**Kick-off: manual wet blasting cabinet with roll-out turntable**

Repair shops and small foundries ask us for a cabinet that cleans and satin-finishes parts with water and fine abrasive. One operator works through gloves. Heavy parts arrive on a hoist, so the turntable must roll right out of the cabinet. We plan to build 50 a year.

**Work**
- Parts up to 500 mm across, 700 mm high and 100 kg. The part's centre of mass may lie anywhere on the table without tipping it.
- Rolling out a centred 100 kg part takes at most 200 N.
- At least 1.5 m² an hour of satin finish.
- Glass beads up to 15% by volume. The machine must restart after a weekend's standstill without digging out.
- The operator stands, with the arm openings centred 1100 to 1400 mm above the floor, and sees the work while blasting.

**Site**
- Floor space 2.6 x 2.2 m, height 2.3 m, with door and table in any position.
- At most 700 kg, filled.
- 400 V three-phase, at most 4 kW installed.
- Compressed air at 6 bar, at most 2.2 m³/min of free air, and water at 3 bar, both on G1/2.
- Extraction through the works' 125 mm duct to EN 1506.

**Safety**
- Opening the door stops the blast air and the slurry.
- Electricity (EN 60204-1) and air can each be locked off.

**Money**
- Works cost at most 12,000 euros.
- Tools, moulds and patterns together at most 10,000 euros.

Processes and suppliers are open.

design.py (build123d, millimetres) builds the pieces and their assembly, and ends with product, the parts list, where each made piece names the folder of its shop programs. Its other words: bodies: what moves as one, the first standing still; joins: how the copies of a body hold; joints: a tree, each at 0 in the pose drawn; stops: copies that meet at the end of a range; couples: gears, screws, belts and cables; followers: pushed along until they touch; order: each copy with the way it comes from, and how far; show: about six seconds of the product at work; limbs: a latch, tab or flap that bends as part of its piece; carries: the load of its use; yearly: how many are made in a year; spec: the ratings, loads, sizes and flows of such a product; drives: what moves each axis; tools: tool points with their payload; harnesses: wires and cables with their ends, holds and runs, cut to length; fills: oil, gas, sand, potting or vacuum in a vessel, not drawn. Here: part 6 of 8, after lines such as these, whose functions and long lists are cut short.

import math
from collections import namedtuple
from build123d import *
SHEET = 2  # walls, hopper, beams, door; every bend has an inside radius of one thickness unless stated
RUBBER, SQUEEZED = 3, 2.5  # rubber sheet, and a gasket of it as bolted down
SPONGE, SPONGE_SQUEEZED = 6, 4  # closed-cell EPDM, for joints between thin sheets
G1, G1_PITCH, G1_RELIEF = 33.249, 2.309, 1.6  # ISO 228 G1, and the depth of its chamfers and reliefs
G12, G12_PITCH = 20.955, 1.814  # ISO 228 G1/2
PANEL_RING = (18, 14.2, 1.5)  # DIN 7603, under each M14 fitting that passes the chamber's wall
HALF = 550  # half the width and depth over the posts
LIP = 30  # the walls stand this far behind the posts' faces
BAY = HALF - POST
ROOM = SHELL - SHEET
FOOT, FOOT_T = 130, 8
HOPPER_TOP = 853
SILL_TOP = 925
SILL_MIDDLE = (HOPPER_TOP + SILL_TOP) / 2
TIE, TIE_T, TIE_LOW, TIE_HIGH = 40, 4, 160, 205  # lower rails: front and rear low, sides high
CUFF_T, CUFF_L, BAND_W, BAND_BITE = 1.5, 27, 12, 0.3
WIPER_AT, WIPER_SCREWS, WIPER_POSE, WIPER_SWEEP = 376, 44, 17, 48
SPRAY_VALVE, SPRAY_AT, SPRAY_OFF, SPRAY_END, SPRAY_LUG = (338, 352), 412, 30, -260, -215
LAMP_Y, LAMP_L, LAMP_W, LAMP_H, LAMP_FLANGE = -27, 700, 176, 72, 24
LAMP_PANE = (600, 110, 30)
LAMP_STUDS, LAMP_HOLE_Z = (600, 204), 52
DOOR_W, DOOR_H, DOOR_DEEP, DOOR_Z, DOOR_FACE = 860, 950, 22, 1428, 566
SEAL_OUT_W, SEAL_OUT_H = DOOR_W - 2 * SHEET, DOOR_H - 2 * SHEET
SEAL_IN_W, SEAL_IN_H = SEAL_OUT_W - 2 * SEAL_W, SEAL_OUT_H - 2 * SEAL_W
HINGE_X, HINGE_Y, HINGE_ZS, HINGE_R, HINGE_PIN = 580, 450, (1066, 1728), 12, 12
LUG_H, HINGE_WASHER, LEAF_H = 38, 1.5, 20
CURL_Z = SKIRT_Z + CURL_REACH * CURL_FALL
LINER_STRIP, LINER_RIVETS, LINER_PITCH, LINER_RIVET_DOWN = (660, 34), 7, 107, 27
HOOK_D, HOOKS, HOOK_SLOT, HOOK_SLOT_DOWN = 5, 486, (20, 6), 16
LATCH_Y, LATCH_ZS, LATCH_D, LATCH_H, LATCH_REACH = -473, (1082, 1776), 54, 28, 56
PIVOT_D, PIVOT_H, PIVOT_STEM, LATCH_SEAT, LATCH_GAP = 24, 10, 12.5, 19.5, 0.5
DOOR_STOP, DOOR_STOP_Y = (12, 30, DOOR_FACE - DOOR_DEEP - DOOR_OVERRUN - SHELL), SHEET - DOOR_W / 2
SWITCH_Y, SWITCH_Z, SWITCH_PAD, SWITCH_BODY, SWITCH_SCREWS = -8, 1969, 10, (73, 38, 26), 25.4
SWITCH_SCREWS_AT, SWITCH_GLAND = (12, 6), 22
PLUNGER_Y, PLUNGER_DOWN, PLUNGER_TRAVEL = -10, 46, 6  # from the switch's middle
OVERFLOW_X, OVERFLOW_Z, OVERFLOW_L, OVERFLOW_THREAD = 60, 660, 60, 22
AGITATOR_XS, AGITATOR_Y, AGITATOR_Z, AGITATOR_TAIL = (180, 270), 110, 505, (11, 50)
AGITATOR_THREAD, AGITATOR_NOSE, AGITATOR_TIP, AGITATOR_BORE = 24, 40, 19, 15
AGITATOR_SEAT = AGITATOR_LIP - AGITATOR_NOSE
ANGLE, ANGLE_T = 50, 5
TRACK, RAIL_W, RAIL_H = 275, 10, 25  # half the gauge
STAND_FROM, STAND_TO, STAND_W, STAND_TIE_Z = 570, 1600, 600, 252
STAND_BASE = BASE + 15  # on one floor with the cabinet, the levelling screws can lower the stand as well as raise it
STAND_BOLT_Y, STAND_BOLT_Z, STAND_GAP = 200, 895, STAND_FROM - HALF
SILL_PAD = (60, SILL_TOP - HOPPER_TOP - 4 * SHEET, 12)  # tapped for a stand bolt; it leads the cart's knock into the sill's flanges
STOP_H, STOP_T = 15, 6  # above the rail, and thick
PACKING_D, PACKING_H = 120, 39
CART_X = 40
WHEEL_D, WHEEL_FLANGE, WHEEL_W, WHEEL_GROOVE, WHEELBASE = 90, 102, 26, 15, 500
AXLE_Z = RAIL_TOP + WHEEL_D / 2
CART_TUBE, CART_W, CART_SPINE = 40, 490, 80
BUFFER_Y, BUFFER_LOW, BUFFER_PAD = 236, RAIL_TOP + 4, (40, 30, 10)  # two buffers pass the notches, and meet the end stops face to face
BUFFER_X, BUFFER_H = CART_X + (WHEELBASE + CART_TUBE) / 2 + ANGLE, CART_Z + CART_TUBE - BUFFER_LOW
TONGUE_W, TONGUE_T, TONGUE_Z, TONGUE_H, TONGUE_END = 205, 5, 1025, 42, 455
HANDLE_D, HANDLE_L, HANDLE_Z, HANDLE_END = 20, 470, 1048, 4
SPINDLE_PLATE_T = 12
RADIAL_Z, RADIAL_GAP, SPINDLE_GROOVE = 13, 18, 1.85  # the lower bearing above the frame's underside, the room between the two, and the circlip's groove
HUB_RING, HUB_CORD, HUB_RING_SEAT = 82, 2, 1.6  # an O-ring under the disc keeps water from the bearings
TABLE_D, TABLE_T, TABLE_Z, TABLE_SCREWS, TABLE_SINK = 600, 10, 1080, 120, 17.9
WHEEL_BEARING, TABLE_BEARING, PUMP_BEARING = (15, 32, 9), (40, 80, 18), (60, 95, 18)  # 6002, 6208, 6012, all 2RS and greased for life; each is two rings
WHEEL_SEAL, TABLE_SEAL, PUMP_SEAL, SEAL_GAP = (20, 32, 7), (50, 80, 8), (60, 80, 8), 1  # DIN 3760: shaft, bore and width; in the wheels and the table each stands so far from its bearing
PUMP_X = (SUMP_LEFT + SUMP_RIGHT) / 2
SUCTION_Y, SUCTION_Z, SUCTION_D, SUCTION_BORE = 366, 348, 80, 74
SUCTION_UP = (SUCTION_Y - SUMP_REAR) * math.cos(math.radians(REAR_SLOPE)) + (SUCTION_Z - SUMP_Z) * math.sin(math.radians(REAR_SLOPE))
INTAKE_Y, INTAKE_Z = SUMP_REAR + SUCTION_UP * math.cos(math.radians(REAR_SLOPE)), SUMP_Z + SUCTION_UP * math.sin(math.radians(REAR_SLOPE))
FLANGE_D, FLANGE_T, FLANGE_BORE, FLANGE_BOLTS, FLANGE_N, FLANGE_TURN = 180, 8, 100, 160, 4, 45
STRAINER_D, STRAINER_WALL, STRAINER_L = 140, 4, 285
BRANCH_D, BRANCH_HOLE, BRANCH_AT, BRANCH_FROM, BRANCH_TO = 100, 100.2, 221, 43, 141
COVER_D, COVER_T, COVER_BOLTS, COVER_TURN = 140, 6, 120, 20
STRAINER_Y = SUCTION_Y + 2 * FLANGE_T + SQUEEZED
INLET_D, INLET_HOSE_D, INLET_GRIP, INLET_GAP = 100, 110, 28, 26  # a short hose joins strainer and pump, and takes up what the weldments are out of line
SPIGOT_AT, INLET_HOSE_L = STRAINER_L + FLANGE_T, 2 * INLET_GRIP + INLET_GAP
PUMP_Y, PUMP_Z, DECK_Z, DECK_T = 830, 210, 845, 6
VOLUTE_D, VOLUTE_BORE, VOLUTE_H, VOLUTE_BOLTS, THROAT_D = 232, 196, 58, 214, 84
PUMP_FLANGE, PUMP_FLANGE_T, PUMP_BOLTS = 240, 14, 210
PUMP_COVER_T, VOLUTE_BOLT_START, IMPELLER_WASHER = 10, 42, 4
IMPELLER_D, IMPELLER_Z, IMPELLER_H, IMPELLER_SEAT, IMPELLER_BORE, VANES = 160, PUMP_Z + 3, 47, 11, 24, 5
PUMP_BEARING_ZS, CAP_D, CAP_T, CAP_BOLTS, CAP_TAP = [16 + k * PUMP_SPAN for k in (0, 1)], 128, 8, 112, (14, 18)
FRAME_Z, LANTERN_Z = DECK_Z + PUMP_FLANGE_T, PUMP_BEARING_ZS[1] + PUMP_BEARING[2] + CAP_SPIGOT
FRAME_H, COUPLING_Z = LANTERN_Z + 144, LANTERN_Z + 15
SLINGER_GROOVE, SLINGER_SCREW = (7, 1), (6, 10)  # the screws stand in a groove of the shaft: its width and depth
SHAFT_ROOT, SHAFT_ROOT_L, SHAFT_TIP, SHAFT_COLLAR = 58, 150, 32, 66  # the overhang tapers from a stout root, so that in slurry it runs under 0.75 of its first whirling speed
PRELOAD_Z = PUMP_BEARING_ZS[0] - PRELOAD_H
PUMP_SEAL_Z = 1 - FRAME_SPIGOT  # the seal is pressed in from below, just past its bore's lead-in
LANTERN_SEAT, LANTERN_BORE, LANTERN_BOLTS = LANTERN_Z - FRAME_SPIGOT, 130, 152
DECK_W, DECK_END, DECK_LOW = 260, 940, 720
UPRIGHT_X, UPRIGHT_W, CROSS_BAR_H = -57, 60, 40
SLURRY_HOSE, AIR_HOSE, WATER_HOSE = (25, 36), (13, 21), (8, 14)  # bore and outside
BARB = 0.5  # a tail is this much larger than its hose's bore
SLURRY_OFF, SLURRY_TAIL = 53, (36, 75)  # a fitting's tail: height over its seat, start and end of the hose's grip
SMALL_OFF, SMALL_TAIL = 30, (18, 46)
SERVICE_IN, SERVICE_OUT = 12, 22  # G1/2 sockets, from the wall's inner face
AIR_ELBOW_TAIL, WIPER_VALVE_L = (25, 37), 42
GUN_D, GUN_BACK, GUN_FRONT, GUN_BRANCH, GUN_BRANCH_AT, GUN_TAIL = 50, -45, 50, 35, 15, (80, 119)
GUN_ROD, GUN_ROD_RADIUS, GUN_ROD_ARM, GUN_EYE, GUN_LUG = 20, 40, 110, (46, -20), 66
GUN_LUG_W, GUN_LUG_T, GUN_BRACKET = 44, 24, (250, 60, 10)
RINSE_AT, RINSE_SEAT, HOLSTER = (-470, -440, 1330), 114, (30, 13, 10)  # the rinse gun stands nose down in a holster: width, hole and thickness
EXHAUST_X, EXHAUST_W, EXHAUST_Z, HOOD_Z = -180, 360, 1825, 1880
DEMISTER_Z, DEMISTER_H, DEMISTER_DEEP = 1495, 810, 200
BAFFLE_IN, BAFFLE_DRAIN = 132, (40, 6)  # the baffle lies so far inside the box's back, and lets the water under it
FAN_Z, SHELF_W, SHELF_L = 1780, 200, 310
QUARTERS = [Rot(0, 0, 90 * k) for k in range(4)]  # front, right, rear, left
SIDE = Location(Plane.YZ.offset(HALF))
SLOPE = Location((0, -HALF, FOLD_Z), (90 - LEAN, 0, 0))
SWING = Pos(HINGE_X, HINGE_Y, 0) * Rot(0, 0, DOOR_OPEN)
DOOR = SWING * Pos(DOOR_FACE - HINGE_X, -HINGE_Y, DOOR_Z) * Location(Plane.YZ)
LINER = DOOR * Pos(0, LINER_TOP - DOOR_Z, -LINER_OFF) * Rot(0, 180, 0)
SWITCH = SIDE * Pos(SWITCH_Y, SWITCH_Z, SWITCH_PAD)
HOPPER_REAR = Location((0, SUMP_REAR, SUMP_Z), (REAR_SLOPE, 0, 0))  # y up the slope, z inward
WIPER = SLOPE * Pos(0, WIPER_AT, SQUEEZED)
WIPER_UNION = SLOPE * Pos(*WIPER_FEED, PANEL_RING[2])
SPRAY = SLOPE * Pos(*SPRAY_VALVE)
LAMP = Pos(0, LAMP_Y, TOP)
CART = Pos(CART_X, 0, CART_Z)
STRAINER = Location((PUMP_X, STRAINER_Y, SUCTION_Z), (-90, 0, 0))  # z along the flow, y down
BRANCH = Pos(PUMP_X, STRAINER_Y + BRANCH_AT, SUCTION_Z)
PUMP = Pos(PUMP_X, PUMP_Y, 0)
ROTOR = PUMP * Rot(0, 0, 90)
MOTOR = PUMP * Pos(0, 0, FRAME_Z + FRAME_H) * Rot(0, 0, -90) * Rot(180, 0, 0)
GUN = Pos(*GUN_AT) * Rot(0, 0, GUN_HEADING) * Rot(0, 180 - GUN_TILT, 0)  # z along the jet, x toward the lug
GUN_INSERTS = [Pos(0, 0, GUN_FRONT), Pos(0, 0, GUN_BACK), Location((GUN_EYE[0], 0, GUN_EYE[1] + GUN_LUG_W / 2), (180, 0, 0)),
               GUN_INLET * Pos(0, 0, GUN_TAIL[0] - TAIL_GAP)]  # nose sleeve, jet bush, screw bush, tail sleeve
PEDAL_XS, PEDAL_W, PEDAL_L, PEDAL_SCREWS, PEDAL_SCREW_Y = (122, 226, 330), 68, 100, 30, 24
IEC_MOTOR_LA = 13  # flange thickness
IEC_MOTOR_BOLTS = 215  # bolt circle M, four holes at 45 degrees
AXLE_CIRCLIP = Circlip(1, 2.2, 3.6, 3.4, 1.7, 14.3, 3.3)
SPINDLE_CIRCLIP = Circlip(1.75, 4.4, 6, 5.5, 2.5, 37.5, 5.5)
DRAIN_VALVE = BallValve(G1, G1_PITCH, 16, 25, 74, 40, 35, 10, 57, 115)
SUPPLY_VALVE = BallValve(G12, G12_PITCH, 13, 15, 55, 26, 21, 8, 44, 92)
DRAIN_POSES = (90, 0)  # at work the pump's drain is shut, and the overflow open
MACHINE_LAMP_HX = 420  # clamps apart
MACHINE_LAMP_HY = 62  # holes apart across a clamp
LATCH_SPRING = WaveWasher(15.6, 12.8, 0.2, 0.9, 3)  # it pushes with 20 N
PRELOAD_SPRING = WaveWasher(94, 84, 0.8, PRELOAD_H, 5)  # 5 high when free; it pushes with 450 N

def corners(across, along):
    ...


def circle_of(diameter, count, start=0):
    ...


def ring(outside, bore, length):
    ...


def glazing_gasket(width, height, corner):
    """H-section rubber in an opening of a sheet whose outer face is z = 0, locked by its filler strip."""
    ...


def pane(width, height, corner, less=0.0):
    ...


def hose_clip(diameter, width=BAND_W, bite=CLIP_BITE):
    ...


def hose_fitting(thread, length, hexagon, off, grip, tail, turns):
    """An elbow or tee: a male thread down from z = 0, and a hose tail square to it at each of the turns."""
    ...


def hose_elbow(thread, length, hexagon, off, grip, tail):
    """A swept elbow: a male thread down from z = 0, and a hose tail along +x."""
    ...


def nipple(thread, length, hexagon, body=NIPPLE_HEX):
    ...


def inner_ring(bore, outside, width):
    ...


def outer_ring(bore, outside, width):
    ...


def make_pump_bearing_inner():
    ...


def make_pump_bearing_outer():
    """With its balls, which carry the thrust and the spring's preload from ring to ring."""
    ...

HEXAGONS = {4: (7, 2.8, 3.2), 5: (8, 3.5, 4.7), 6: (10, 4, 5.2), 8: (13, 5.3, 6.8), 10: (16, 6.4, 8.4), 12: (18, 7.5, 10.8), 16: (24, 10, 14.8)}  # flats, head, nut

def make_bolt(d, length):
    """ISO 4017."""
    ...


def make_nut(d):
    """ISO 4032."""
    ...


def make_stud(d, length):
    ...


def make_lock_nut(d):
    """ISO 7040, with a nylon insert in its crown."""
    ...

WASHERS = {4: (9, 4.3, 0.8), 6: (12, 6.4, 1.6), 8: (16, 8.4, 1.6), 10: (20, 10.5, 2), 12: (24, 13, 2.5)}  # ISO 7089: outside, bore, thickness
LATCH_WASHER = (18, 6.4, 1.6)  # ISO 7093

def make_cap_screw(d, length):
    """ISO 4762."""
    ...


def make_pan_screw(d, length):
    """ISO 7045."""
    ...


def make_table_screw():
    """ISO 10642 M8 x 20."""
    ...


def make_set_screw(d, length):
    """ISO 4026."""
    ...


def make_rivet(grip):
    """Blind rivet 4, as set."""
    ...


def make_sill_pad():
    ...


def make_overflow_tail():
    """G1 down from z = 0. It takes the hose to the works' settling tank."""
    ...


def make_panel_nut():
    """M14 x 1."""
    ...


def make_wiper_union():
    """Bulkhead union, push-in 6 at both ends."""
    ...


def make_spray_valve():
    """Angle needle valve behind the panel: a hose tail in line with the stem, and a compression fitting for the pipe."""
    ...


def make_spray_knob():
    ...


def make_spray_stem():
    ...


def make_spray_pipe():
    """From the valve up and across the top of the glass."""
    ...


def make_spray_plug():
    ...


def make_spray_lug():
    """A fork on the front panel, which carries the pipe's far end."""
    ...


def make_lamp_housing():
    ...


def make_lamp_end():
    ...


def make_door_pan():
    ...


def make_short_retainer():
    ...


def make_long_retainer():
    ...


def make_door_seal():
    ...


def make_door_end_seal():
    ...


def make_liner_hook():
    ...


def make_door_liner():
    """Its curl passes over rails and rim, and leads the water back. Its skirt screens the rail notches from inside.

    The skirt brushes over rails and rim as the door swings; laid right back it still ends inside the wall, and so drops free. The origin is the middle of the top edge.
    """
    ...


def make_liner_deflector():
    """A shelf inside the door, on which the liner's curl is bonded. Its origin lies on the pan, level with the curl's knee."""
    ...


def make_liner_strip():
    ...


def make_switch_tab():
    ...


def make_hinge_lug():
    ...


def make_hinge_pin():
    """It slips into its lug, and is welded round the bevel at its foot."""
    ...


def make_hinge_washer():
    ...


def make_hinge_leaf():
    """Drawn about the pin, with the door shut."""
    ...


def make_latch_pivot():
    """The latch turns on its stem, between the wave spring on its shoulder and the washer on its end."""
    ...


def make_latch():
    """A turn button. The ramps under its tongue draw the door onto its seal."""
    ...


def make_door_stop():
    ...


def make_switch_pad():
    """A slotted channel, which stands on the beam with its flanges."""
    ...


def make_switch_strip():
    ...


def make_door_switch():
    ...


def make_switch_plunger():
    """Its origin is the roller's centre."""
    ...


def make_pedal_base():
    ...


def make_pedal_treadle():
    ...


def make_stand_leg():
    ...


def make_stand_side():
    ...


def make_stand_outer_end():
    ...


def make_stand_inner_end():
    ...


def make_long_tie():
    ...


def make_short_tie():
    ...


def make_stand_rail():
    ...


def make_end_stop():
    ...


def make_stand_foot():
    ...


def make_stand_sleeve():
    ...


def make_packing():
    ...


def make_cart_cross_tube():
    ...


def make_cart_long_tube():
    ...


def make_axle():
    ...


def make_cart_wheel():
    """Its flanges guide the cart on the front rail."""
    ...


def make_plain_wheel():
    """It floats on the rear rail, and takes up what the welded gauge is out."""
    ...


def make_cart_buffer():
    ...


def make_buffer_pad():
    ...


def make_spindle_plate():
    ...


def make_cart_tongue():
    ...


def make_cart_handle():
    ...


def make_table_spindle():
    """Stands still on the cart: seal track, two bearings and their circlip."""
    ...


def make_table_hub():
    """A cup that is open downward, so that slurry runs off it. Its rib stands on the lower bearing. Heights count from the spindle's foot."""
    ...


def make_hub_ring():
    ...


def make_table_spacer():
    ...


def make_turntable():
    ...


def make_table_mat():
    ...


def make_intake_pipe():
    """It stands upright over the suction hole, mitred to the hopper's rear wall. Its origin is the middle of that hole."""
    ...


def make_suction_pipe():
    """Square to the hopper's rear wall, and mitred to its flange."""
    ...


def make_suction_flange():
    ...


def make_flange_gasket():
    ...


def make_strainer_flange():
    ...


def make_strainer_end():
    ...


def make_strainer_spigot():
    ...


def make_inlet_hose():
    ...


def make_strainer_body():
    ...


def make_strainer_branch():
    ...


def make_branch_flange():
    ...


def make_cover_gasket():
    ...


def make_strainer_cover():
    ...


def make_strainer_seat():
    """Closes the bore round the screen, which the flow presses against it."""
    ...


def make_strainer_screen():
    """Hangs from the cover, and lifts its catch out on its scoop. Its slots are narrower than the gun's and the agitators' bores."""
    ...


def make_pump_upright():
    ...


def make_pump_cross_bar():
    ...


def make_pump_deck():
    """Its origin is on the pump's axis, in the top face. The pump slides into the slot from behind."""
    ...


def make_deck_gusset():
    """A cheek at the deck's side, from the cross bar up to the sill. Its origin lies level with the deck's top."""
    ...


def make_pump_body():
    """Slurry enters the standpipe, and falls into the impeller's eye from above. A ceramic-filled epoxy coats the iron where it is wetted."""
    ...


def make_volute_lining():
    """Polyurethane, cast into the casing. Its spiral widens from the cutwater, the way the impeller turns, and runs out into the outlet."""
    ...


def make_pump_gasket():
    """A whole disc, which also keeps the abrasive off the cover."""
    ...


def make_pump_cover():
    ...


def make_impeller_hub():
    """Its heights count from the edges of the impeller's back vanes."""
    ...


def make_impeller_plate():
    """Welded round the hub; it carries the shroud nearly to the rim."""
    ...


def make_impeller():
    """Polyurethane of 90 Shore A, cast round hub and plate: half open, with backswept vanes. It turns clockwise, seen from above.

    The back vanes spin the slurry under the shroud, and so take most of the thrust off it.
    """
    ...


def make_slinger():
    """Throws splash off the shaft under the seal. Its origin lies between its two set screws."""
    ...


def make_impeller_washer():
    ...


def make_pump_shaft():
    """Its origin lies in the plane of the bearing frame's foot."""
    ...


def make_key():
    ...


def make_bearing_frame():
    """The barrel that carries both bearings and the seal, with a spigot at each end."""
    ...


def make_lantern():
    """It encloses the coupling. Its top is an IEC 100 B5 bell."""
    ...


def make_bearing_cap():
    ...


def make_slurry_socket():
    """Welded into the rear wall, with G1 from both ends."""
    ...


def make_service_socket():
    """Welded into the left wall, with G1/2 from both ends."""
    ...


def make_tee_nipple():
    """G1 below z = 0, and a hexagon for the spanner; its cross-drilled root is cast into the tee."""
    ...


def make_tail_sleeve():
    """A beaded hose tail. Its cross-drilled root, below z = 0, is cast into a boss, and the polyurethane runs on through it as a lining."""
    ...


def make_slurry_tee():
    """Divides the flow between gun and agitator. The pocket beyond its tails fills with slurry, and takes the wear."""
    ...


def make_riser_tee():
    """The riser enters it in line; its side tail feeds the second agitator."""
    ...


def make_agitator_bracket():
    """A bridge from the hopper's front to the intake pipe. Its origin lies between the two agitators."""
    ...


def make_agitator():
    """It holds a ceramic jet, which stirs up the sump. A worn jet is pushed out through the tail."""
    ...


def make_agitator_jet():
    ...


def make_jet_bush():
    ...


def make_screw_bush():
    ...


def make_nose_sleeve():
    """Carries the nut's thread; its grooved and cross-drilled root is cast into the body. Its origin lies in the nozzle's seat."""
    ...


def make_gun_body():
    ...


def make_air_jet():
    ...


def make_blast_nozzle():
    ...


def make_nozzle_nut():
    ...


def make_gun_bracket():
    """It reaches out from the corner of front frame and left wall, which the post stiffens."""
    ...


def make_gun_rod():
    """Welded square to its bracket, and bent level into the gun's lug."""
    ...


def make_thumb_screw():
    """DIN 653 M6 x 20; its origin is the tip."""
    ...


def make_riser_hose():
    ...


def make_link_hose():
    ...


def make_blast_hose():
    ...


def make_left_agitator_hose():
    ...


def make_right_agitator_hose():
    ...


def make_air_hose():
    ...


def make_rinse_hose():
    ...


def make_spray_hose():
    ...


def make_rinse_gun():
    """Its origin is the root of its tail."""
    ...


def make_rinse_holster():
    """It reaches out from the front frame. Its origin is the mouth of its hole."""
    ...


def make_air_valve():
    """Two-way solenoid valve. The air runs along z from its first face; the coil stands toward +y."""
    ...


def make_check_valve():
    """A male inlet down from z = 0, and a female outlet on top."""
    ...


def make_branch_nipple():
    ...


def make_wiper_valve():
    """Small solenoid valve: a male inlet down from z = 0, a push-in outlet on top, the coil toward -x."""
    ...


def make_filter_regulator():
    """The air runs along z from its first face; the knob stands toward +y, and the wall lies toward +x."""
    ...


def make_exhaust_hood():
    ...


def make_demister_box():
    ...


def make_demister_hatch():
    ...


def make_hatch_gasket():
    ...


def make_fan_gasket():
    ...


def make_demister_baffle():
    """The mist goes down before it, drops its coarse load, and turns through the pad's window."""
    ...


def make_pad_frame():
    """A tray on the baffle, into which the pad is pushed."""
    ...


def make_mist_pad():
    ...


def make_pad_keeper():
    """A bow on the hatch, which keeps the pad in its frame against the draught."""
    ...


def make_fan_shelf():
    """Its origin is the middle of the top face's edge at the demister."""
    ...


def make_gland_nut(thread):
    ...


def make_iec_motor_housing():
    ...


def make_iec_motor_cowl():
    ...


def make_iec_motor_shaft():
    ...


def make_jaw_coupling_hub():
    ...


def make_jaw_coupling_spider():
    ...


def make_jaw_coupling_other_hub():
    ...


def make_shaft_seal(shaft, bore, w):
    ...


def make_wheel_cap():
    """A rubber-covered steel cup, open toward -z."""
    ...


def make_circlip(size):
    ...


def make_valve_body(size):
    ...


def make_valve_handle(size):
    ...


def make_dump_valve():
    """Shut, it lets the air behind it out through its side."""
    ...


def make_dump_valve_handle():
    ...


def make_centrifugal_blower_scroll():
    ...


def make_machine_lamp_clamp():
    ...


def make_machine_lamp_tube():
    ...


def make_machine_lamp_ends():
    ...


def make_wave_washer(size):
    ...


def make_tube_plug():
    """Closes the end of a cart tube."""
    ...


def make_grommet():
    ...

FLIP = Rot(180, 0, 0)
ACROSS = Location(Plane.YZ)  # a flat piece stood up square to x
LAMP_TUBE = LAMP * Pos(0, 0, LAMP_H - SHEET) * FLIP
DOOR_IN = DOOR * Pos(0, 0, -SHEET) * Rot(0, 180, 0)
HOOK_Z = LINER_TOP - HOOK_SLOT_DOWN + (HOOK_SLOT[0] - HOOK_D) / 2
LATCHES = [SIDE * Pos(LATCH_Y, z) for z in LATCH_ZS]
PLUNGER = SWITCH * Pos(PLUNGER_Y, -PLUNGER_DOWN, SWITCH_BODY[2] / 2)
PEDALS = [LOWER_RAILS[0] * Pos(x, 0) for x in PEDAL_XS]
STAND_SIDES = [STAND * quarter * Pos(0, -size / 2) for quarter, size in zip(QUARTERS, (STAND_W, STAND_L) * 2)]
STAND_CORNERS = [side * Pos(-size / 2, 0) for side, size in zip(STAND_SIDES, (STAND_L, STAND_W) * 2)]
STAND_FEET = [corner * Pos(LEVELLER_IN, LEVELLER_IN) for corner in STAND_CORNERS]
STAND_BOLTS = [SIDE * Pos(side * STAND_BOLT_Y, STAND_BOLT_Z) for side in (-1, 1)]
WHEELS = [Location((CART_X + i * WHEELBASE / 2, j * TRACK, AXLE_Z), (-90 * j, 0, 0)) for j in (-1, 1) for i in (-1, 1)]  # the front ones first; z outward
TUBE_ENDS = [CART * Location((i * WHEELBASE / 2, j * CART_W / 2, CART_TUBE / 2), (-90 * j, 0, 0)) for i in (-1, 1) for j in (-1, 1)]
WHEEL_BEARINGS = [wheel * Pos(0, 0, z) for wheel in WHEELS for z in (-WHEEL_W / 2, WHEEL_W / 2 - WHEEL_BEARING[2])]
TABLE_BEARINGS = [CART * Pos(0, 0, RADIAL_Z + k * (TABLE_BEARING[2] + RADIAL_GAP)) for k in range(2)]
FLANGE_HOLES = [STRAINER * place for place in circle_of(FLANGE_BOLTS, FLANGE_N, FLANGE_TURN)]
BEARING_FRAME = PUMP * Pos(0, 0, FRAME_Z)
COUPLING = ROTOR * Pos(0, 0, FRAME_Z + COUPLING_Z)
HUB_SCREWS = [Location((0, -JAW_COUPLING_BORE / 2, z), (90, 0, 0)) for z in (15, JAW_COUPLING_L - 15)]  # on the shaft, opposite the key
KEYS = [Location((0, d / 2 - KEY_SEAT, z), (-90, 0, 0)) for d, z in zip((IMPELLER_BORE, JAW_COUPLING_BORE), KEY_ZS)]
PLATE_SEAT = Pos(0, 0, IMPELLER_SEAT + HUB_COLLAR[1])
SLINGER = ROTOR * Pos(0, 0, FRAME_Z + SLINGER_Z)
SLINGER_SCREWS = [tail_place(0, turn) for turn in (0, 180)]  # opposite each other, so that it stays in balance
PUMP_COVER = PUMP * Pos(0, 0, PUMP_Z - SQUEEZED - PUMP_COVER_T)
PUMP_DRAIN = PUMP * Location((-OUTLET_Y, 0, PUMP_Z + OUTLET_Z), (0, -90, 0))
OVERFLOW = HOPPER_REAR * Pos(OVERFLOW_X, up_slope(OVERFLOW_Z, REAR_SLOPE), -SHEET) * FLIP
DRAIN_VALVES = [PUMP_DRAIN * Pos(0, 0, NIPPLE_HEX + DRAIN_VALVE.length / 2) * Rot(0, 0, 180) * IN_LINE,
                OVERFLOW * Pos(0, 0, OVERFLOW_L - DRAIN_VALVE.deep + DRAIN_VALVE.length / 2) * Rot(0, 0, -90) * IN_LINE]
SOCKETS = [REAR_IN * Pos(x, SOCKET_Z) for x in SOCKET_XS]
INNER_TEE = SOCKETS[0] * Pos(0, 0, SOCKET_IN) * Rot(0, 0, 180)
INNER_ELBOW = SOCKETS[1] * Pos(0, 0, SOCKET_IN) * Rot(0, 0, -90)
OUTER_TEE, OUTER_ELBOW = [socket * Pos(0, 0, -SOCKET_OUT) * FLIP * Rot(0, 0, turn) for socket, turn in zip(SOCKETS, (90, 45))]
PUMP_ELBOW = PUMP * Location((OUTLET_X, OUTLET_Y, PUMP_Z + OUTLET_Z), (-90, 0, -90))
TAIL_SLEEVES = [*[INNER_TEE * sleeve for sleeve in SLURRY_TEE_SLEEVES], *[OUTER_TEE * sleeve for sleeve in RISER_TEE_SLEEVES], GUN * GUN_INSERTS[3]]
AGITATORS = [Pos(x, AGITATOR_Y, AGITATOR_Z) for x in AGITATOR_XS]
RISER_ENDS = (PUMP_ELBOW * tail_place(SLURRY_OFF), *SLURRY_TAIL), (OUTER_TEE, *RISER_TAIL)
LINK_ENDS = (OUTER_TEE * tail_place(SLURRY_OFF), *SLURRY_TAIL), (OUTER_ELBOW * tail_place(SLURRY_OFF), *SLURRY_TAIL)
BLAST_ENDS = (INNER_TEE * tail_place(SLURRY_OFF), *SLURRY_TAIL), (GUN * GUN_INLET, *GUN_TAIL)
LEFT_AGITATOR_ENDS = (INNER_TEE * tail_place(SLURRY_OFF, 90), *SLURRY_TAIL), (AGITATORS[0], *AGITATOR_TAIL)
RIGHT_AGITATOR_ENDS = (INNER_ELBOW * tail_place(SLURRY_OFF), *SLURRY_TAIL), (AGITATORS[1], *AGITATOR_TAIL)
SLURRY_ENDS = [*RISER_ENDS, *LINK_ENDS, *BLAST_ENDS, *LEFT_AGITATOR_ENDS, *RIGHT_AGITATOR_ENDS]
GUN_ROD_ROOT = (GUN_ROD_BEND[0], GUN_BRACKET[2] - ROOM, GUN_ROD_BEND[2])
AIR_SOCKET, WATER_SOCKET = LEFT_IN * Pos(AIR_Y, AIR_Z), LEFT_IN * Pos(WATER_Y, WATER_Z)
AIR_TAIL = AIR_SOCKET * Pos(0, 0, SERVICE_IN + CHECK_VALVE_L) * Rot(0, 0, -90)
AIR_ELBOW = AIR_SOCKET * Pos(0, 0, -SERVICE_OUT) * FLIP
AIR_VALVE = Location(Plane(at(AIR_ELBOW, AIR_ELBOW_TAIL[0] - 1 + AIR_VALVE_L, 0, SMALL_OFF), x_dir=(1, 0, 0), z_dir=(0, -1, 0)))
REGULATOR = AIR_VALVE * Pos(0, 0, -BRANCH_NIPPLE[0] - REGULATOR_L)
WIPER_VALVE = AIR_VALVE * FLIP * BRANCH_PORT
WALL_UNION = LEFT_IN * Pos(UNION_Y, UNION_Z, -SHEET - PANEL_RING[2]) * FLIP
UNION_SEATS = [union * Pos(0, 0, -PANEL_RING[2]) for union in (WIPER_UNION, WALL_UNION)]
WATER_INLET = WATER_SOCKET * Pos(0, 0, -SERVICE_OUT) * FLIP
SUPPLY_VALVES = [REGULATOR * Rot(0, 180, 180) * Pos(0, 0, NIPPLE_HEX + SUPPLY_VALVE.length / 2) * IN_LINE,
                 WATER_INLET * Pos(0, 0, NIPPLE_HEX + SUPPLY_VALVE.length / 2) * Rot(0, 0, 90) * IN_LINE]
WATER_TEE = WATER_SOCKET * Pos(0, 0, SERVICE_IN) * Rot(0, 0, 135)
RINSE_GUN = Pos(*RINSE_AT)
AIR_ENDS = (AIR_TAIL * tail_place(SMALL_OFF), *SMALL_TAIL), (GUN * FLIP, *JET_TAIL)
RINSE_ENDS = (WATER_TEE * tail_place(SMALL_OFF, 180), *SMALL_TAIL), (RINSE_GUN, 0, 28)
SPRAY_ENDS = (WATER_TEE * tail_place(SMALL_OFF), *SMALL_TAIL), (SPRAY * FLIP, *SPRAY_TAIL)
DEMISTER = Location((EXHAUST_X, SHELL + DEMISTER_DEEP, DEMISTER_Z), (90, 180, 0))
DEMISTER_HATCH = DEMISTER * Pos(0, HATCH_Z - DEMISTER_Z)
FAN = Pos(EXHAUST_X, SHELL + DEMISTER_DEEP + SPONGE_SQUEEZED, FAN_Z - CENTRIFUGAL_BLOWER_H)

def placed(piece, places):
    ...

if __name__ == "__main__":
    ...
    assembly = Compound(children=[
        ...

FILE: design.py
        *placed(make_cap_screw(6, 16), [WIPER * Pos(side * WIPER_SCREWS / 2, 0, -SQUEEZED - SHEET) * FLIP for side in (-1, 1)]),  # Wiper screw
        *placed(make_wiper_union(), [WIPER_UNION, WALL_UNION]),  # Wiper union
        *placed(ring(*PANEL_RING), [*UNION_SEATS, SPRAY * Pos(0, 0, -SHEET) * FLIP]),  # Panel ring
        *placed(make_panel_nut(), [*[seat * Pos(0, 0, -SHEET) * FLIP for seat in UNION_SEATS], SPRAY]),  # Panel nut
        SPRAY * make_spray_valve(),  # Spray valve-1
        SPRAY * make_spray_stem(),  # Spray stem-1
        SPRAY * make_spray_knob(),  # Spray knob-1
        SPRAY * Pos(0, 0, -SPRAY_OFF) * make_spray_pipe(),  # Spray pipe-1
        SLOPE * Pos(SPRAY_END, SPRAY_AT, -SPRAY_OFF) * ACROSS * make_spray_plug(),  # Spray plug-1
        SLOPE * Pos(SPRAY_LUG, SPRAY_AT, -SPRAY_OFF) * ACROSS * make_spray_lug(),  # Spray lug-1

        LAMP * glazing_gasket(*LAMP_PANE),  # Lamp gasket-1
        LAMP * pane(*LAMP_PANE),  # Lamp glass-1
        LAMP * make_lamp_housing(),  # Lamp housing-1
        *placed(make_lamp_end(), [LAMP * Pos(x, 0) * ACROSS for x in (-LAMP_L / 2, LAMP_L / 2 - SHEET)]),  # Lamp end
        LAMP * Pos(SHEET - LAMP_L / 2, 0, LAMP_HOLE_Z) * ACROSS * make_grommet(),  # Lamp grommet-1
        *placed(make_machine_lamp_clamp(), [LAMP_TUBE * Pos(side * MACHINE_LAMP_HX / 2, 0) for side in (-1, 1)]),  # Lamp clamp
        LAMP_TUBE * make_machine_lamp_tube(),  # Lamp tube-1
        LAMP_TUBE * make_machine_lamp_ends(),  # Lamp caps-1
        *placed(make_pan_screw(5, 12), [LAMP * Pos(0, 0, LAMP_H) * corner for corner in corners(MACHINE_LAMP_HX, MACHINE_LAMP_HY)]),  # Lamp screw
        *placed(make_nut(5), [LAMP_TUBE * Pos(0, 0, 2) * corner for corner in corners(MACHINE_LAMP_HX, MACHINE_LAMP_HY)]),  # Lamp nut

        DOOR * make_door_pan(),  # Door pan-1
        *placed(make_short_retainer(), [DOOR_IN * quarter * Pos(0, -SEAL_IN_H / 2) for quarter in QUARTERS[::2]]),  # Short retainer
        *placed(make_long_retainer(), [DOOR_IN * quarter * Pos(0, -SEAL_IN_W / 2) for quarter in QUARTERS[1::2]]),  # Long retainer
        *placed(make_door_seal(), [DOOR_IN * quarter * Pos(0, -SEAL_OUT_W / 2) for quarter in QUARTERS[1::2]]),  # Door seal
        *placed(make_door_end_seal(), [DOOR_IN * quarter * Pos(0, -SEAL_OUT_H / 2) for quarter in QUARTERS[::2]]),  # Door end seal
        *placed(make_liner_hook(), [DOOR_IN * Pos(side * HOOKS / 2, HOOK_Z - DOOR_Z) for side in (-1, 1)]),  # Liner hook
        DOOR_IN * Pos(0, CURL_Z - DOOR_Z) * make_liner_deflector(),  # Liner deflector-1
        LINER * make_door_liner(),  # Door liner-1
        *placed(make_liner_strip(), [LINER * Pos(0, 0, z) for z in (RUBBER, -SHEET)]),  # Liner strip
        *placed(make_rivet(RUBBER + 2 * SHEET), [LINER * Pos((k - LINER_RIVETS // 2) * LINER_PITCH, -LINER_RIVET_DOWN, RUBBER + SHEET) for k in range(LINER_RIVETS)]),  # Liner rivet
        DOOR * Pos(SWITCH_Y + PLUNGER_Y, DOOR_H / 2, 1 - DOOR_DEEP) * Rot(-90, 0, 180) * make_switch_tab(),  # Switch tab-1
        *placed(make_hinge_lug(), [Pos(HINGE_X, HINGE_Y, z) for z in HINGE_ZS]),  # Hinge lug
        *placed(make_hinge_pin(), [Pos(HINGE_X, HINGE_Y, z) for z in HINGE_ZS]),  # Hinge pin
        *placed(make_hinge_washer(), [Pos(HINGE_X, HINGE_Y, z + LUG_H) for z in HINGE_ZS]),  # Hinge washer
        *placed(make_hinge_leaf(), [SWING * Pos(0, 0, z + LUG_H + HINGE_WASHER) for z in HINGE_ZS]),  # Hinge leaf
        *placed(make_latch_pivot(), LATCHES),  # Latch pivot
        *placed(make_door_stop(), [SIDE * Pos(DOOR_STOP_Y, z, -LIP) for z in LATCH_ZS]),  # Door stop
        *placed(make_latch(), LATCHES),  # Latch
        *placed(make_wave_washer(LATCH_SPRING), [latch * Pos(0, 0, PIVOT_H) for latch in LATCHES]),  # Latch spring
        *placed(ring(*LATCH_WASHER), [latch * Pos(0, 0, LATCH_SEAT) for latch in LATCHES]),  # Latch washer
        *placed(make_cap_screw(6, 12), [latch * Pos(0, 0, LATCH_SEAT + LATCH_WASHER[2]) for latch in LATCHES]),  # Latch screw
        SWITCH * Pos(0, 0, -SWITCH_PAD) * make_switch_pad(),  # Switch pad-1
        SWITCH * Pos(*SWITCH_SCREWS_AT, -SHEET) * make_switch_strip(),  # Switch strip-1
        SWITCH * make_door_switch(),  # Door switch-1
        PLUNGER * make_switch_plunger(),  # Switch plunger-1
        *placed(make_pan_screw(4, 35), [SWITCH * Pos(*SWITCH_SCREWS_AT) * Pos(side * SWITCH_SCREWS / 2, 0, SWITCH_BODY[2]) for side in (-1, 1)]),  # Switch screw
        *placed(make_pedal_base(), PEDALS),  # Pedal base
        *placed(make_pedal_treadle(), PEDALS),  # Pedal treadle
        *placed(make_cap_screw(4, 12), [pedal * Pos(side * PEDAL_SCREWS / 2, PEDAL_SCREW_Y, -TIE_T) * FLIP for pedal in PEDALS for side in (-1, 1)]),  # Pedal screw

        *placed(make_stand_leg(), [corner * Pos(0, 0, STAND_BASE) for corner in STAND_CORNERS]),  # Stand leg
        *placed(make_stand_side(), [side * Pos(0, 0, SILL_TOP) for side in STAND_SIDES[::2]]),  # Stand side
        STAND_SIDES[1] * Pos(0, 0, SILL_TOP) * make_stand_outer_end(),  # Stand outer end-1
        STAND_SIDES[3] * Pos(0, 0, SILL_TOP) * make_stand_inner_end(),  # Stand inner end-1
        *placed(make_long_tie(), [side * Pos(0, ANGLE_T, STAND_TIE_Z) for side in STAND_SIDES[::2]]),  # Long tie
        *placed(make_short_tie(), [side * Pos(0, ANGLE_T, STAND_TIE_Z) for side in STAND_SIDES[1::2]]),  # Short tie
        *placed(make_stand_rail(), [Pos((HALF + STAND_TO - STOP_T) / 2, side * TRACK, SILL_TOP) for side in (-1, 1)]),  # Stand rail
        *placed(make_end_stop(), [Pos(STAND_TO - STOP_T / 2, side * TRACK, SILL_TOP) for side in (-1, 1)]),  # End stop

        *placed(make_stand_foot(), [foot * Pos(0, 0, STAND_BASE - FOOT_T) for foot in STAND_FEET]),  # Stand foot
        *placed(make_bolt(12, 60), [foot * Pos(0, 0, 2 * PACKING_H + HEXAGONS[12][1]) * FLIP for foot in STAND_FEET]),  # Levelling screw
        *placed(make_nut(12), [foot * Pos(0, 0, STAND_BASE) for foot in STAND_FEET]),  # Levelling nut
        *placed(make_packing(), [foot * Pos(0, 0, z) for z in (0, PACKING_H) for foot in STAND_FEET[1:3]]),  # Packing
        *placed(make_stand_sleeve(), [bolt * Pos(0, 0, z) for z in (0, STAND_GAP + ANGLE_T) for bolt in STAND_BOLTS]),  # Stand sleeve
        *placed(ring(*WASHERS[10]), [bolt * Pos(0, 0, 2 * STAND_GAP + ANGLE_T) for bolt in STAND_BOLTS]),  # Stand washer
        *placed(make_bolt(10, 60), [bolt * Pos(0, 0, 2 * STAND_GAP + ANGLE_T + WASHERS[10][2]) for bolt in STAND_BOLTS]),  # Stand bolt
        *placed(make_sill_pad(), [SIDE * Pos(side * STAND_BOLT_Y, SILL_MIDDLE, -SHEET - SILL_PAD[2]) for side in (-1, 1)]),  # Sill pad

        *placed(make_cart_cross_tube(), [CART * Pos(side * WHEELBASE / 2, 0) * Rot(0, 0, side * 90) for side in (-1, 1)]),  # Cart cross tube
        *placed(make_tube_plug(), TUBE_ENDS),  # Tube plug
        *placed(make_cart_long_tube(), [CART * Pos(0, side * CART_SPINE) for side in (-1, 1)]),  # Cart long tube
        *placed(make_axle(), [Location((CART_X + side * WHEELBASE / 2, 0, AXLE_Z), (90, 0, 0)) for side in (-1, 1)]),  # Axle
        Pos(CART_X + (WHEELBASE + CART_TUBE) / 2, 0, TONGUE_Z) * make_cart_tongue(),  # Cart tongue-1
        Location((CART_X + TONGUE_END - TONGUE_T - HANDLE_D / 2, 0, HANDLE_Z), (90, 0, 0)) * make_cart_handle(),  # Cart handle-1
        *placed(make_cart_buffer(), [Pos(BUFFER_X, side * BUFFER_Y, BUFFER_LOW) * Rot(0, 0, turn) for side, turn in ((-1, 180), (1, 90))]),  # Cart buffer
        *placed(make_buffer_pad(), [Pos(BUFFER_X, side * (BUFFER_Y + ANGLE - BUFFER_PAD[0] / 2), BUFFER_LOW + BUFFER_PAD[1] / 2) * ACROSS for side in (-1, 1)]),  # Buffer pad
        *placed(make_cart_wheel(), WHEELS[:2]),  # Cart wheel
        *placed(make_plain_wheel(), WHEELS[2:]),  # Plain wheel
        *placed(make_shaft_seal(*WHEEL_SEAL), [wheel * FLIP * Pos(0, 0, WHEEL_W / 2 + SEAL_GAP) for wheel in WHEELS]),  # Wheel seal
        *placed(make_wheel_cap(), [wheel * Pos(0, 0, WHEEL_W / 2 + SEAL_GAP) for wheel in WHEELS]),  # Wheel cap
        *placed(inner_ring(*WHEEL_BEARING), WHEEL_BEARINGS),  # Wheel bearing inner
        *placed(outer_ring(*WHEEL_BEARING), WHEEL_BEARINGS),  # Wheel bearing outer
        *placed(make_circlip(AXLE_CIRCLIP), [wheel * Pos(0, 0, WHEEL_W / 2) for wheel in WHEELS]),  # Axle circlip
        CART * Pos(0, 0, -SPINDLE_PLATE_T) * make_spindle_plate(),  # Spindle plate-1
        CART * make_table_spindle(),  # Table spindle-1
        CART * Pos(0, 0, -SPINDLE_PLATE_T) * FLIP * make_bolt(16, 35),  # Spindle bolt-1
        CART * make_table_hub(),  # Table hub-1
        CART * Pos(0, 0, RADIAL_Z - SEAL_GAP - TABLE_SEAL[2]) * make_shaft_seal(*TABLE_SEAL),  # Table seal-1
        *placed(inner_ring(*TABLE_BEARING), TABLE_BEARINGS),  # Table bearing inner
        *placed(outer_ring(*TABLE_BEARING), TABLE_BEARINGS),  # Table bearing outer
        TABLE_BEARINGS[0] * Pos(0, 0, TABLE_BEARING[2]) * make_table_spacer(),  # Table spacer-1
        TABLE_BEARINGS[1] * Pos(0, 0, TABLE_BEARING[2]) * make_circlip(SPINDLE_CIRCLIP),  # Spindle circlip-1
        Pos(CART_X, 0, TABLE_Z - HUB_RING_SEAT / 2) * make_hub_ring(),  # Hub ring-1
        Pos(CART_X, 0, TABLE_Z) * make_turntable(),  # Turntable-1
        *placed(make_table_screw(), [Pos(CART_X, 0, TABLE_Z + TABLE_T) * place for place in circle_of(TABLE_SCREWS, 4)]),  # Table screw
        Pos(CART_X, 0, TABLE_Z + TABLE_T) * make_table_mat(),  # Table mat-1

        Pos(PUMP_X, INTAKE_Y, INTAKE_Z) * make_intake_pipe(),  # Intake pipe-1
        HOPPER_REAR * Pos(PUMP_X, SUCTION_UP, -SHEET) * FLIP * make_suction_pipe(),  # Suction pipe-1
        STRAINER * Pos(0, 0, SUCTION_Y - STRAINER_Y) * make_suction_flange(),  # Suction flange-1
        STRAINER * Pos(0, 0, -FLANGE_T - RUBBER) * make_flange_gasket(),  # Flange gasket-1
        STRAINER * Pos(0, 0, -FLANGE_T) * make_strainer_flange(),  # Strainer flange-1
        STRAINER * Pos(0, 0, STRAINER_L) * make_strainer_end(),  # Strainer end-1
        STRAINER * Pos(0, 0, SPIGOT_AT) * make_strainer_spigot(),  # Strainer spigot-1
        STRAINER * Pos(0, 0, SPIGOT_AT) * make_inlet_hose(),  # Inlet hose-1
        *placed(hose_clip(INLET_HOSE_D), [STRAINER * Pos(0, 0, SPIGOT_AT + z + (INLET_GRIP - BAND_W) / 2) * Rot(0, 0, 180) for z in (0, INLET_GRIP + INLET_GAP)]),  # Inlet clip
        STRAINER * make_strainer_body(),  # Strainer body-1
        STRAINER * Pos(0, 0, BRANCH_AT + 1.5) * make_strainer_seat(),  # Strainer seat-1
        BRANCH * Pos(0, 0, BRANCH_FROM) * make_strainer_branch(),  # Strainer branch-1
        BRANCH * Pos(0, 0, BRANCH_TO) * make_branch_flange(),  # Branch flange-1
        BRANCH * Pos(0, 0, BRANCH_TO + FLANGE_T) * make_cover_gasket(),  # Cover gasket-1
        BRANCH * Pos(0, 0, BRANCH_TO + FLANGE_T + SQUEEZED) * make_strainer_cover(),  # Strainer cover-1
        BRANCH * Location((0, SHEET / 2, 0), (90, 0, 0)) * make_strainer_screen(),  # Strainer screen-1
        *placed(make_bolt(8, 25), [BRANCH * Pos(0, 0, BRANCH_TO + FLANGE_T + SQUEEZED + COVER_T) * place for place in circle_of(COVER_BOLTS, 4, COVER_TURN)]),  # Cover bolt
        *placed(make_stud(8, 30), FLANGE_HOLES),  # Suction stud
        *placed(make_lock_nut(8), [hole * Pos(0, 0, SUCTION_Y - STRAINER_Y) * FLIP for hole in FLANGE_HOLES]),  # Suction nut

        Location((UPRIGHT_X, HALF, (HOPPER_TOP + TIE_LOW - TIE) / 2), (90, 0, 90)) * make_pump_upright(),  # Pump upright-1
        Pos((BAY + UPRIGHT_X + UPRIGHT_W / 2) / 2, HALF - LIP / 2, DECK_LOW) * make_pump_cross_bar(),  # Pump cross bar-1
        PUMP * Pos(0, 0, DECK_Z) * make_pump_deck(),  # Pump deck-1
        *placed(make_deck_gusset(), [Pos(PUMP_X + (side * (DECK_W + DECK_T) - DECK_T) / 2, HALF, DECK_Z) * ACROSS for side in (-1, 1)]),  # Deck gusset
        PUMP * Pos(0, 0, PUMP_Z) * make_pump_body(),  # Pump body-1
        PUMP * Pos(0, 0, PUMP_Z) * make_volute_lining(),  # Volute lining-1
        PUMP * Pos(0, 0, PUMP_Z - RUBBER) * make_pump_gasket(),  # Pump gasket-1
        PUMP_COVER * make_pump_cover(),  # Pump cover-1
        *placed(make_bolt(8, 25), [PUMP_COVER * place * FLIP for place in circle_of(VOLUTE_BOLTS, 6, VOLUTE_BOLT_START)]),  # Casing bolt
        BEARING_FRAME * make_bearing_frame(),  # Bearing frame-1
        BEARING_FRAME * Pos(0, 0, PUMP_SEAL_Z) * make_shaft_seal(*PUMP_SEAL),  # Pump seal-1
        BEARING_FRAME * Pos(0, 0, LANTERN_SEAT) * make_lantern(),  # Lantern-1
        *placed(make_cap_screw(8, 25), [BEARING_FRAME * Pos(0, 0, LANTERN_SEAT - PUMP_FLANGE_T) * place * FLIP for place in circle_of(LANTERN_BOLTS, 4)]),  # Lantern screw
        *placed(make_bolt(10, 50), [BEARING_FRAME * Pos(0, 0, PUMP_FLANGE_T) * place for place in circle_of(PUMP_BOLTS, 4, 45)]),  # Deck bolt
        *placed(ring(*WASHERS[10]), [PUMP * Pos(0, 0, DECK_Z - DECK_T) * place * FLIP for place in circle_of(PUMP_BOLTS, 4, 45)]),  # Deck washer
        *placed(make_lock_nut(10), [PUMP * Pos(0, 0, DECK_Z - DECK_T - WASHERS[10][2]) * place * FLIP for place in circle_of(PUMP_BOLTS, 4, 45)]),  # Deck nut
        ROTOR * Pos(0, 0, FRAME_Z) * make_pump_shaft(),  # Pump shaft-1
        *placed(make_pump_bearing_inner(), [BEARING_FRAME * Pos(0, 0, z) for z in PUMP_BEARING_ZS]),  # Pump bearing inner
        *placed(make_pump_bearing_outer(), [BEARING_FRAME * Pos(0, 0, z) for z in PUMP_BEARING_ZS]),  # Pump bearing outer
        BEARING_FRAME * Pos(0, 0, PRELOAD_Z) * make_wave_washer(PRELOAD_SPRING),  # Preload spring-1
        BEARING_FRAME * Pos(0, 0, LANTERN_Z) * make_bearing_cap(),  # Bearing cap-1
        *placed(make_cap_screw(6, 20), [BEARING_FRAME * Pos(0, 0, LANTERN_Z + CAP_T) * place for place in circle_of(CAP_BOLTS, 4, 45)]),  # Cap screw
        *placed(make_key(), [ROTOR * key for key in KEYS]),  # Key
        SLINGER * make_slinger(),  # Slinger-1
        *placed(make_set_screw(*SLINGER_SCREW), [SLINGER * screw * Pos(0, 0, SHAFT_ROOT / 2 - SLINGER_GROOVE[1] + SLINGER_SCREW[1]) for screw in SLINGER_SCREWS]),  # Slinger screw
        ROTOR * Pos(0, 0, IMPELLER_Z) * make_impeller_hub(),  # Impeller hub-1
        ROTOR * Pos(0, 0, IMPELLER_Z) * PLATE_SEAT * make_impeller_plate(),  # Impeller plate-1
        ROTOR * Pos(0, 0, IMPELLER_Z) * make_impeller(),  # Impeller-1
        ROTOR * Pos(0, 0, IMPELLER_Z + IMPELLER_SEAT - IMPELLER_WASHER) * make_impeller_washer(),  # Impeller washer-1
        ROTOR * Pos(0, 0, IMPELLER_Z + IMPELLER_SEAT - IMPELLER_WASHER) * FLIP * make_bolt(10, 25),  # Impeller bolt-1
        COUPLING * make_jaw_coupling_hub(),  # Coupling pump hub-1
        COUPLING * make_jaw_coupling_spider(),  # Coupling spider-1
        COUPLING * make_jaw_coupling_other_hub(),  # Coupling motor hub-1
        *placed(make_set_screw(8, 16), [COUPLING * screw * Pos(0, 0, 16) for screw in HUB_SCREWS]),  # Hub screw
        MOTOR * make_iec_motor_housing(),  # Pump motor-1
        MOTOR * make_iec_motor_cowl(),  # Pump motor cowl-1
        MOTOR * make_iec_motor_shaft(),  # Pump motor shaft-1
        *placed(ring(*WASHERS[12]), [BEARING_FRAME * Pos(0, 0, FRAME_H + IEC_MOTOR_LA) * place for place in circle_of(IEC_MOTOR_BOLTS, 4, 45)]),  # Motor washer
        *placed(make_bolt(12, 30), [BEARING_FRAME * Pos(0, 0, FRAME_H + IEC_MOTOR_LA + WASHERS[12][2]) * place for place in circle_of(IEC_MOTOR_BOLTS, 4, 45)]),  # Motor bolt
        PUMP_DRAIN * nipple(G1, 14, 36),  # Drain nipple-1
        *placed(make_valve_body(DRAIN_VALVE), DRAIN_VALVES),  # Drain valve
        *placed(make_valve_handle(DRAIN_VALVE), [valve * Rot(0, 0, -pose) for valve, pose in zip(DRAIN_VALVES, DRAIN_POSES)]),  # Drain valve handle
        OVERFLOW * Pos(0, 0, OVERFLOW_L - DRAIN_VALVE.deep + DRAIN_VALVE.length) * make_overflow_tail(),  # Overflow tail-1

        *placed(make_slurry_socket(), SOCKETS),  # Slurry socket
        *placed(make_tee_nipple(), [INNER_TEE, OUTER_TEE]),  # Tee nipple
        *placed(make_tail_sleeve(), TAIL_SLEEVES),  # Tail sleeve
        INNER_TEE * make_slurry_tee(),  # Slurry tee-1
        OUTER_TEE * make_riser_tee(),  # Riser tee-1
        *placed(hose_elbow(G1, 18, 41, SLURRY_OFF, SLURRY_TAIL, SLURRY_HOSE[0] + BARB), [INNER_ELBOW, OUTER_ELBOW, PUMP_ELBOW]),  # Slurry elbow
        RISER_ENDS[0][0] * make_riser_hose(),  # Riser hose-1
        LINK_ENDS[0][0] * make_link_hose(),  # Link hose-1
        BLAST_ENDS[0][0] * make_blast_hose(),  # Blast hose-1
        LEFT_AGITATOR_ENDS[0][0] * make_left_agitator_hose(),  # Left agitator hose-1
        RIGHT_AGITATOR_ENDS[0][0] * make_right_agitator_hose(),  # Right agitator hose-1
        *placed(hose_clip(SLURRY_HOSE[1]), [tail * Pos(0, 0, start + 20) for tail, start, _ in SLURRY_ENDS]),  # Slurry clip
        Pos(sum(AGITATOR_XS) / 2, AGITATOR_Y, AGITATOR_Z) * make_agitator_bracket(),  # Agitator bracket-1
        *placed(make_agitator(), AGITATORS),  # Agitator
        *placed(make_agitator_jet(), [place * Pos(0, 0, AGITATOR_SEAT) for place in AGITATORS]),  # Agitator jet
        *placed(make_gland_nut(AGITATOR_THREAD), [place * Pos(0, 0, -ANGLE_T) * FLIP for place in AGITATORS]),  # Agitator nut
        GUN * make_gun_body(),  # Gun body-1
        GUN * GUN_INSERTS[0] * make_nose_sleeve(),  # Nose sleeve-1
        GUN * GUN_INSERTS[1] * make_jet_bush(),  # Jet bush-1
        GUN * GUN_INSERTS[2] * make_screw_bush(),  # Screw bush-1
        GUN * make_air_jet(),  # Air jet-1
        GUN * Pos(0, 0, GUN_FRONT) * make_blast_nozzle(),  # Blast nozzle-1
        GUN * Pos(0, 0, GUN_FRONT) * make_nozzle_nut(),  # Nozzle nut-1
        Location((GUN_BRACKET[0] / 2 - ROOM, -ROOM, GUN_ROD_ROOT[2]), (-90, 0, 0)) * make_gun_bracket(),  # Gun bracket-1
        Pos(*GUN_ROD_ROOT) * make_gun_rod(),  # Gun rod-1
        GUN * Pos(GUN_EYE[0], 0, GUN_EYE[1] + GUN_ROD / 2) * make_thumb_screw(),  # Thumb screw-1

        *placed(make_service_socket(), [AIR_SOCKET, WATER_SOCKET]),  # Service socket
        AIR_SOCKET * Pos(0, 0, SERVICE_IN) * make_check_valve(),  # Check valve-1
        AIR_TAIL * hose_elbow(G12, 13, 24, SMALL_OFF, SMALL_TAIL, AIR_HOSE[0] + BARB),  # Air hose elbow-1
        AIR_ENDS[0][0] * make_air_hose(),  # Air hose-1
        *placed(hose_clip(AIR_HOSE[1], 9), [tail * Pos(0, 0, start + 10) for tail, start, _ in AIR_ENDS]),  # Air clip
        AIR_ELBOW * hose_elbow(G12, 13, 26, SMALL_OFF, AIR_ELBOW_TAIL, G12),  # Air elbow-1
        AIR_VALVE * make_air_valve(),  # Air valve-1
        REGULATOR * make_filter_regulator(),  # Filter regulator-1
        AIR_VALVE * FLIP * make_branch_nipple(),  # Branch nipple-1
        WIPER_VALVE * make_wiper_valve(),  # Wiper valve-1
        *placed(nipple(G12, 12, 24), [REGULATOR * FLIP, WATER_INLET]),  # Supply nipple
        SUPPLY_VALVES[0] * make_dump_valve(),  # Dump valve-1
        SUPPLY_VALVES[0] * make_dump_valve_handle(),  # Dump valve handle-1
        SUPPLY_VALVES[1] * make_valve_body(SUPPLY_VALVE),  # Supply valve-1
        SUPPLY_VALVES[1] * make_valve_handle(SUPPLY_VALVE),  # Supply valve handle-1
        WATER_TEE * hose_fitting(G12, 13, 24, SMALL_OFF, SMALL_TAIL, WATER_HOSE[0] + BARB, (0, 180)),  # Water tee-1
        RINSE_ENDS[0][0] * make_rinse_hose(),  # Rinse hose-1
        RINSE_GUN * Pos(0, 0, -RINSE_SEAT) * make_rinse_holster(),  # Rinse holster-1
        RINSE_GUN * make_rinse_gun(),  # Rinse gun-1
        SPRAY_ENDS[0][0] * make_spray_hose(),  # Spray hose-1
        *placed(hose_clip(WATER_HOSE[1], 9), [tail * Pos(0, 0, start + 10) for tail, start, _ in (*RINSE_ENDS, *SPRAY_ENDS)]),  # Water clip

        Pos(EXHAUST_X, ROOM, HOOD_Z) * make_exhaust_hood(),  # Exhaust hood-1
        DEMISTER * make_demister_box(),  # Demister box-1
        DEMISTER * Pos(0, 0, -BAFFLE_IN) * make_demister_baffle(),  # Demister baffle-1
        DEMISTER_HATCH * Pos(0, 0, -BAFFLE_IN) * FLIP * make_pad_frame(),  # Pad frame-1
        DEMISTER_HATCH * Pos(0, 0, SHEET - BAFFLE_IN) * make_mist_pad(),  # Mist pad-1
        DEMISTER_HATCH * Pos(0, 0, SPONGE_SQUEEZED) * make_pad_keeper(),  # Pad keeper-1
        DEMISTER_HATCH * make_hatch_gasket(),  # Hatch gasket-1
        DEMISTER_HATCH * Pos(0, 0, SPONGE_SQUEEZED) * make_demister_hatch(),  # Demister hatch-1
        DEMISTER * Pos(0, FAN_Z - DEMISTER_Z) * make_fan_gasket(),  # Fan gasket-1
        FAN * Pos(0, -SPONGE_SQUEEZED) * make_fan_shelf(),  # Fan shelf-1
        FAN * make_centrifugal_blower_scroll(),  # Fan scroll-1
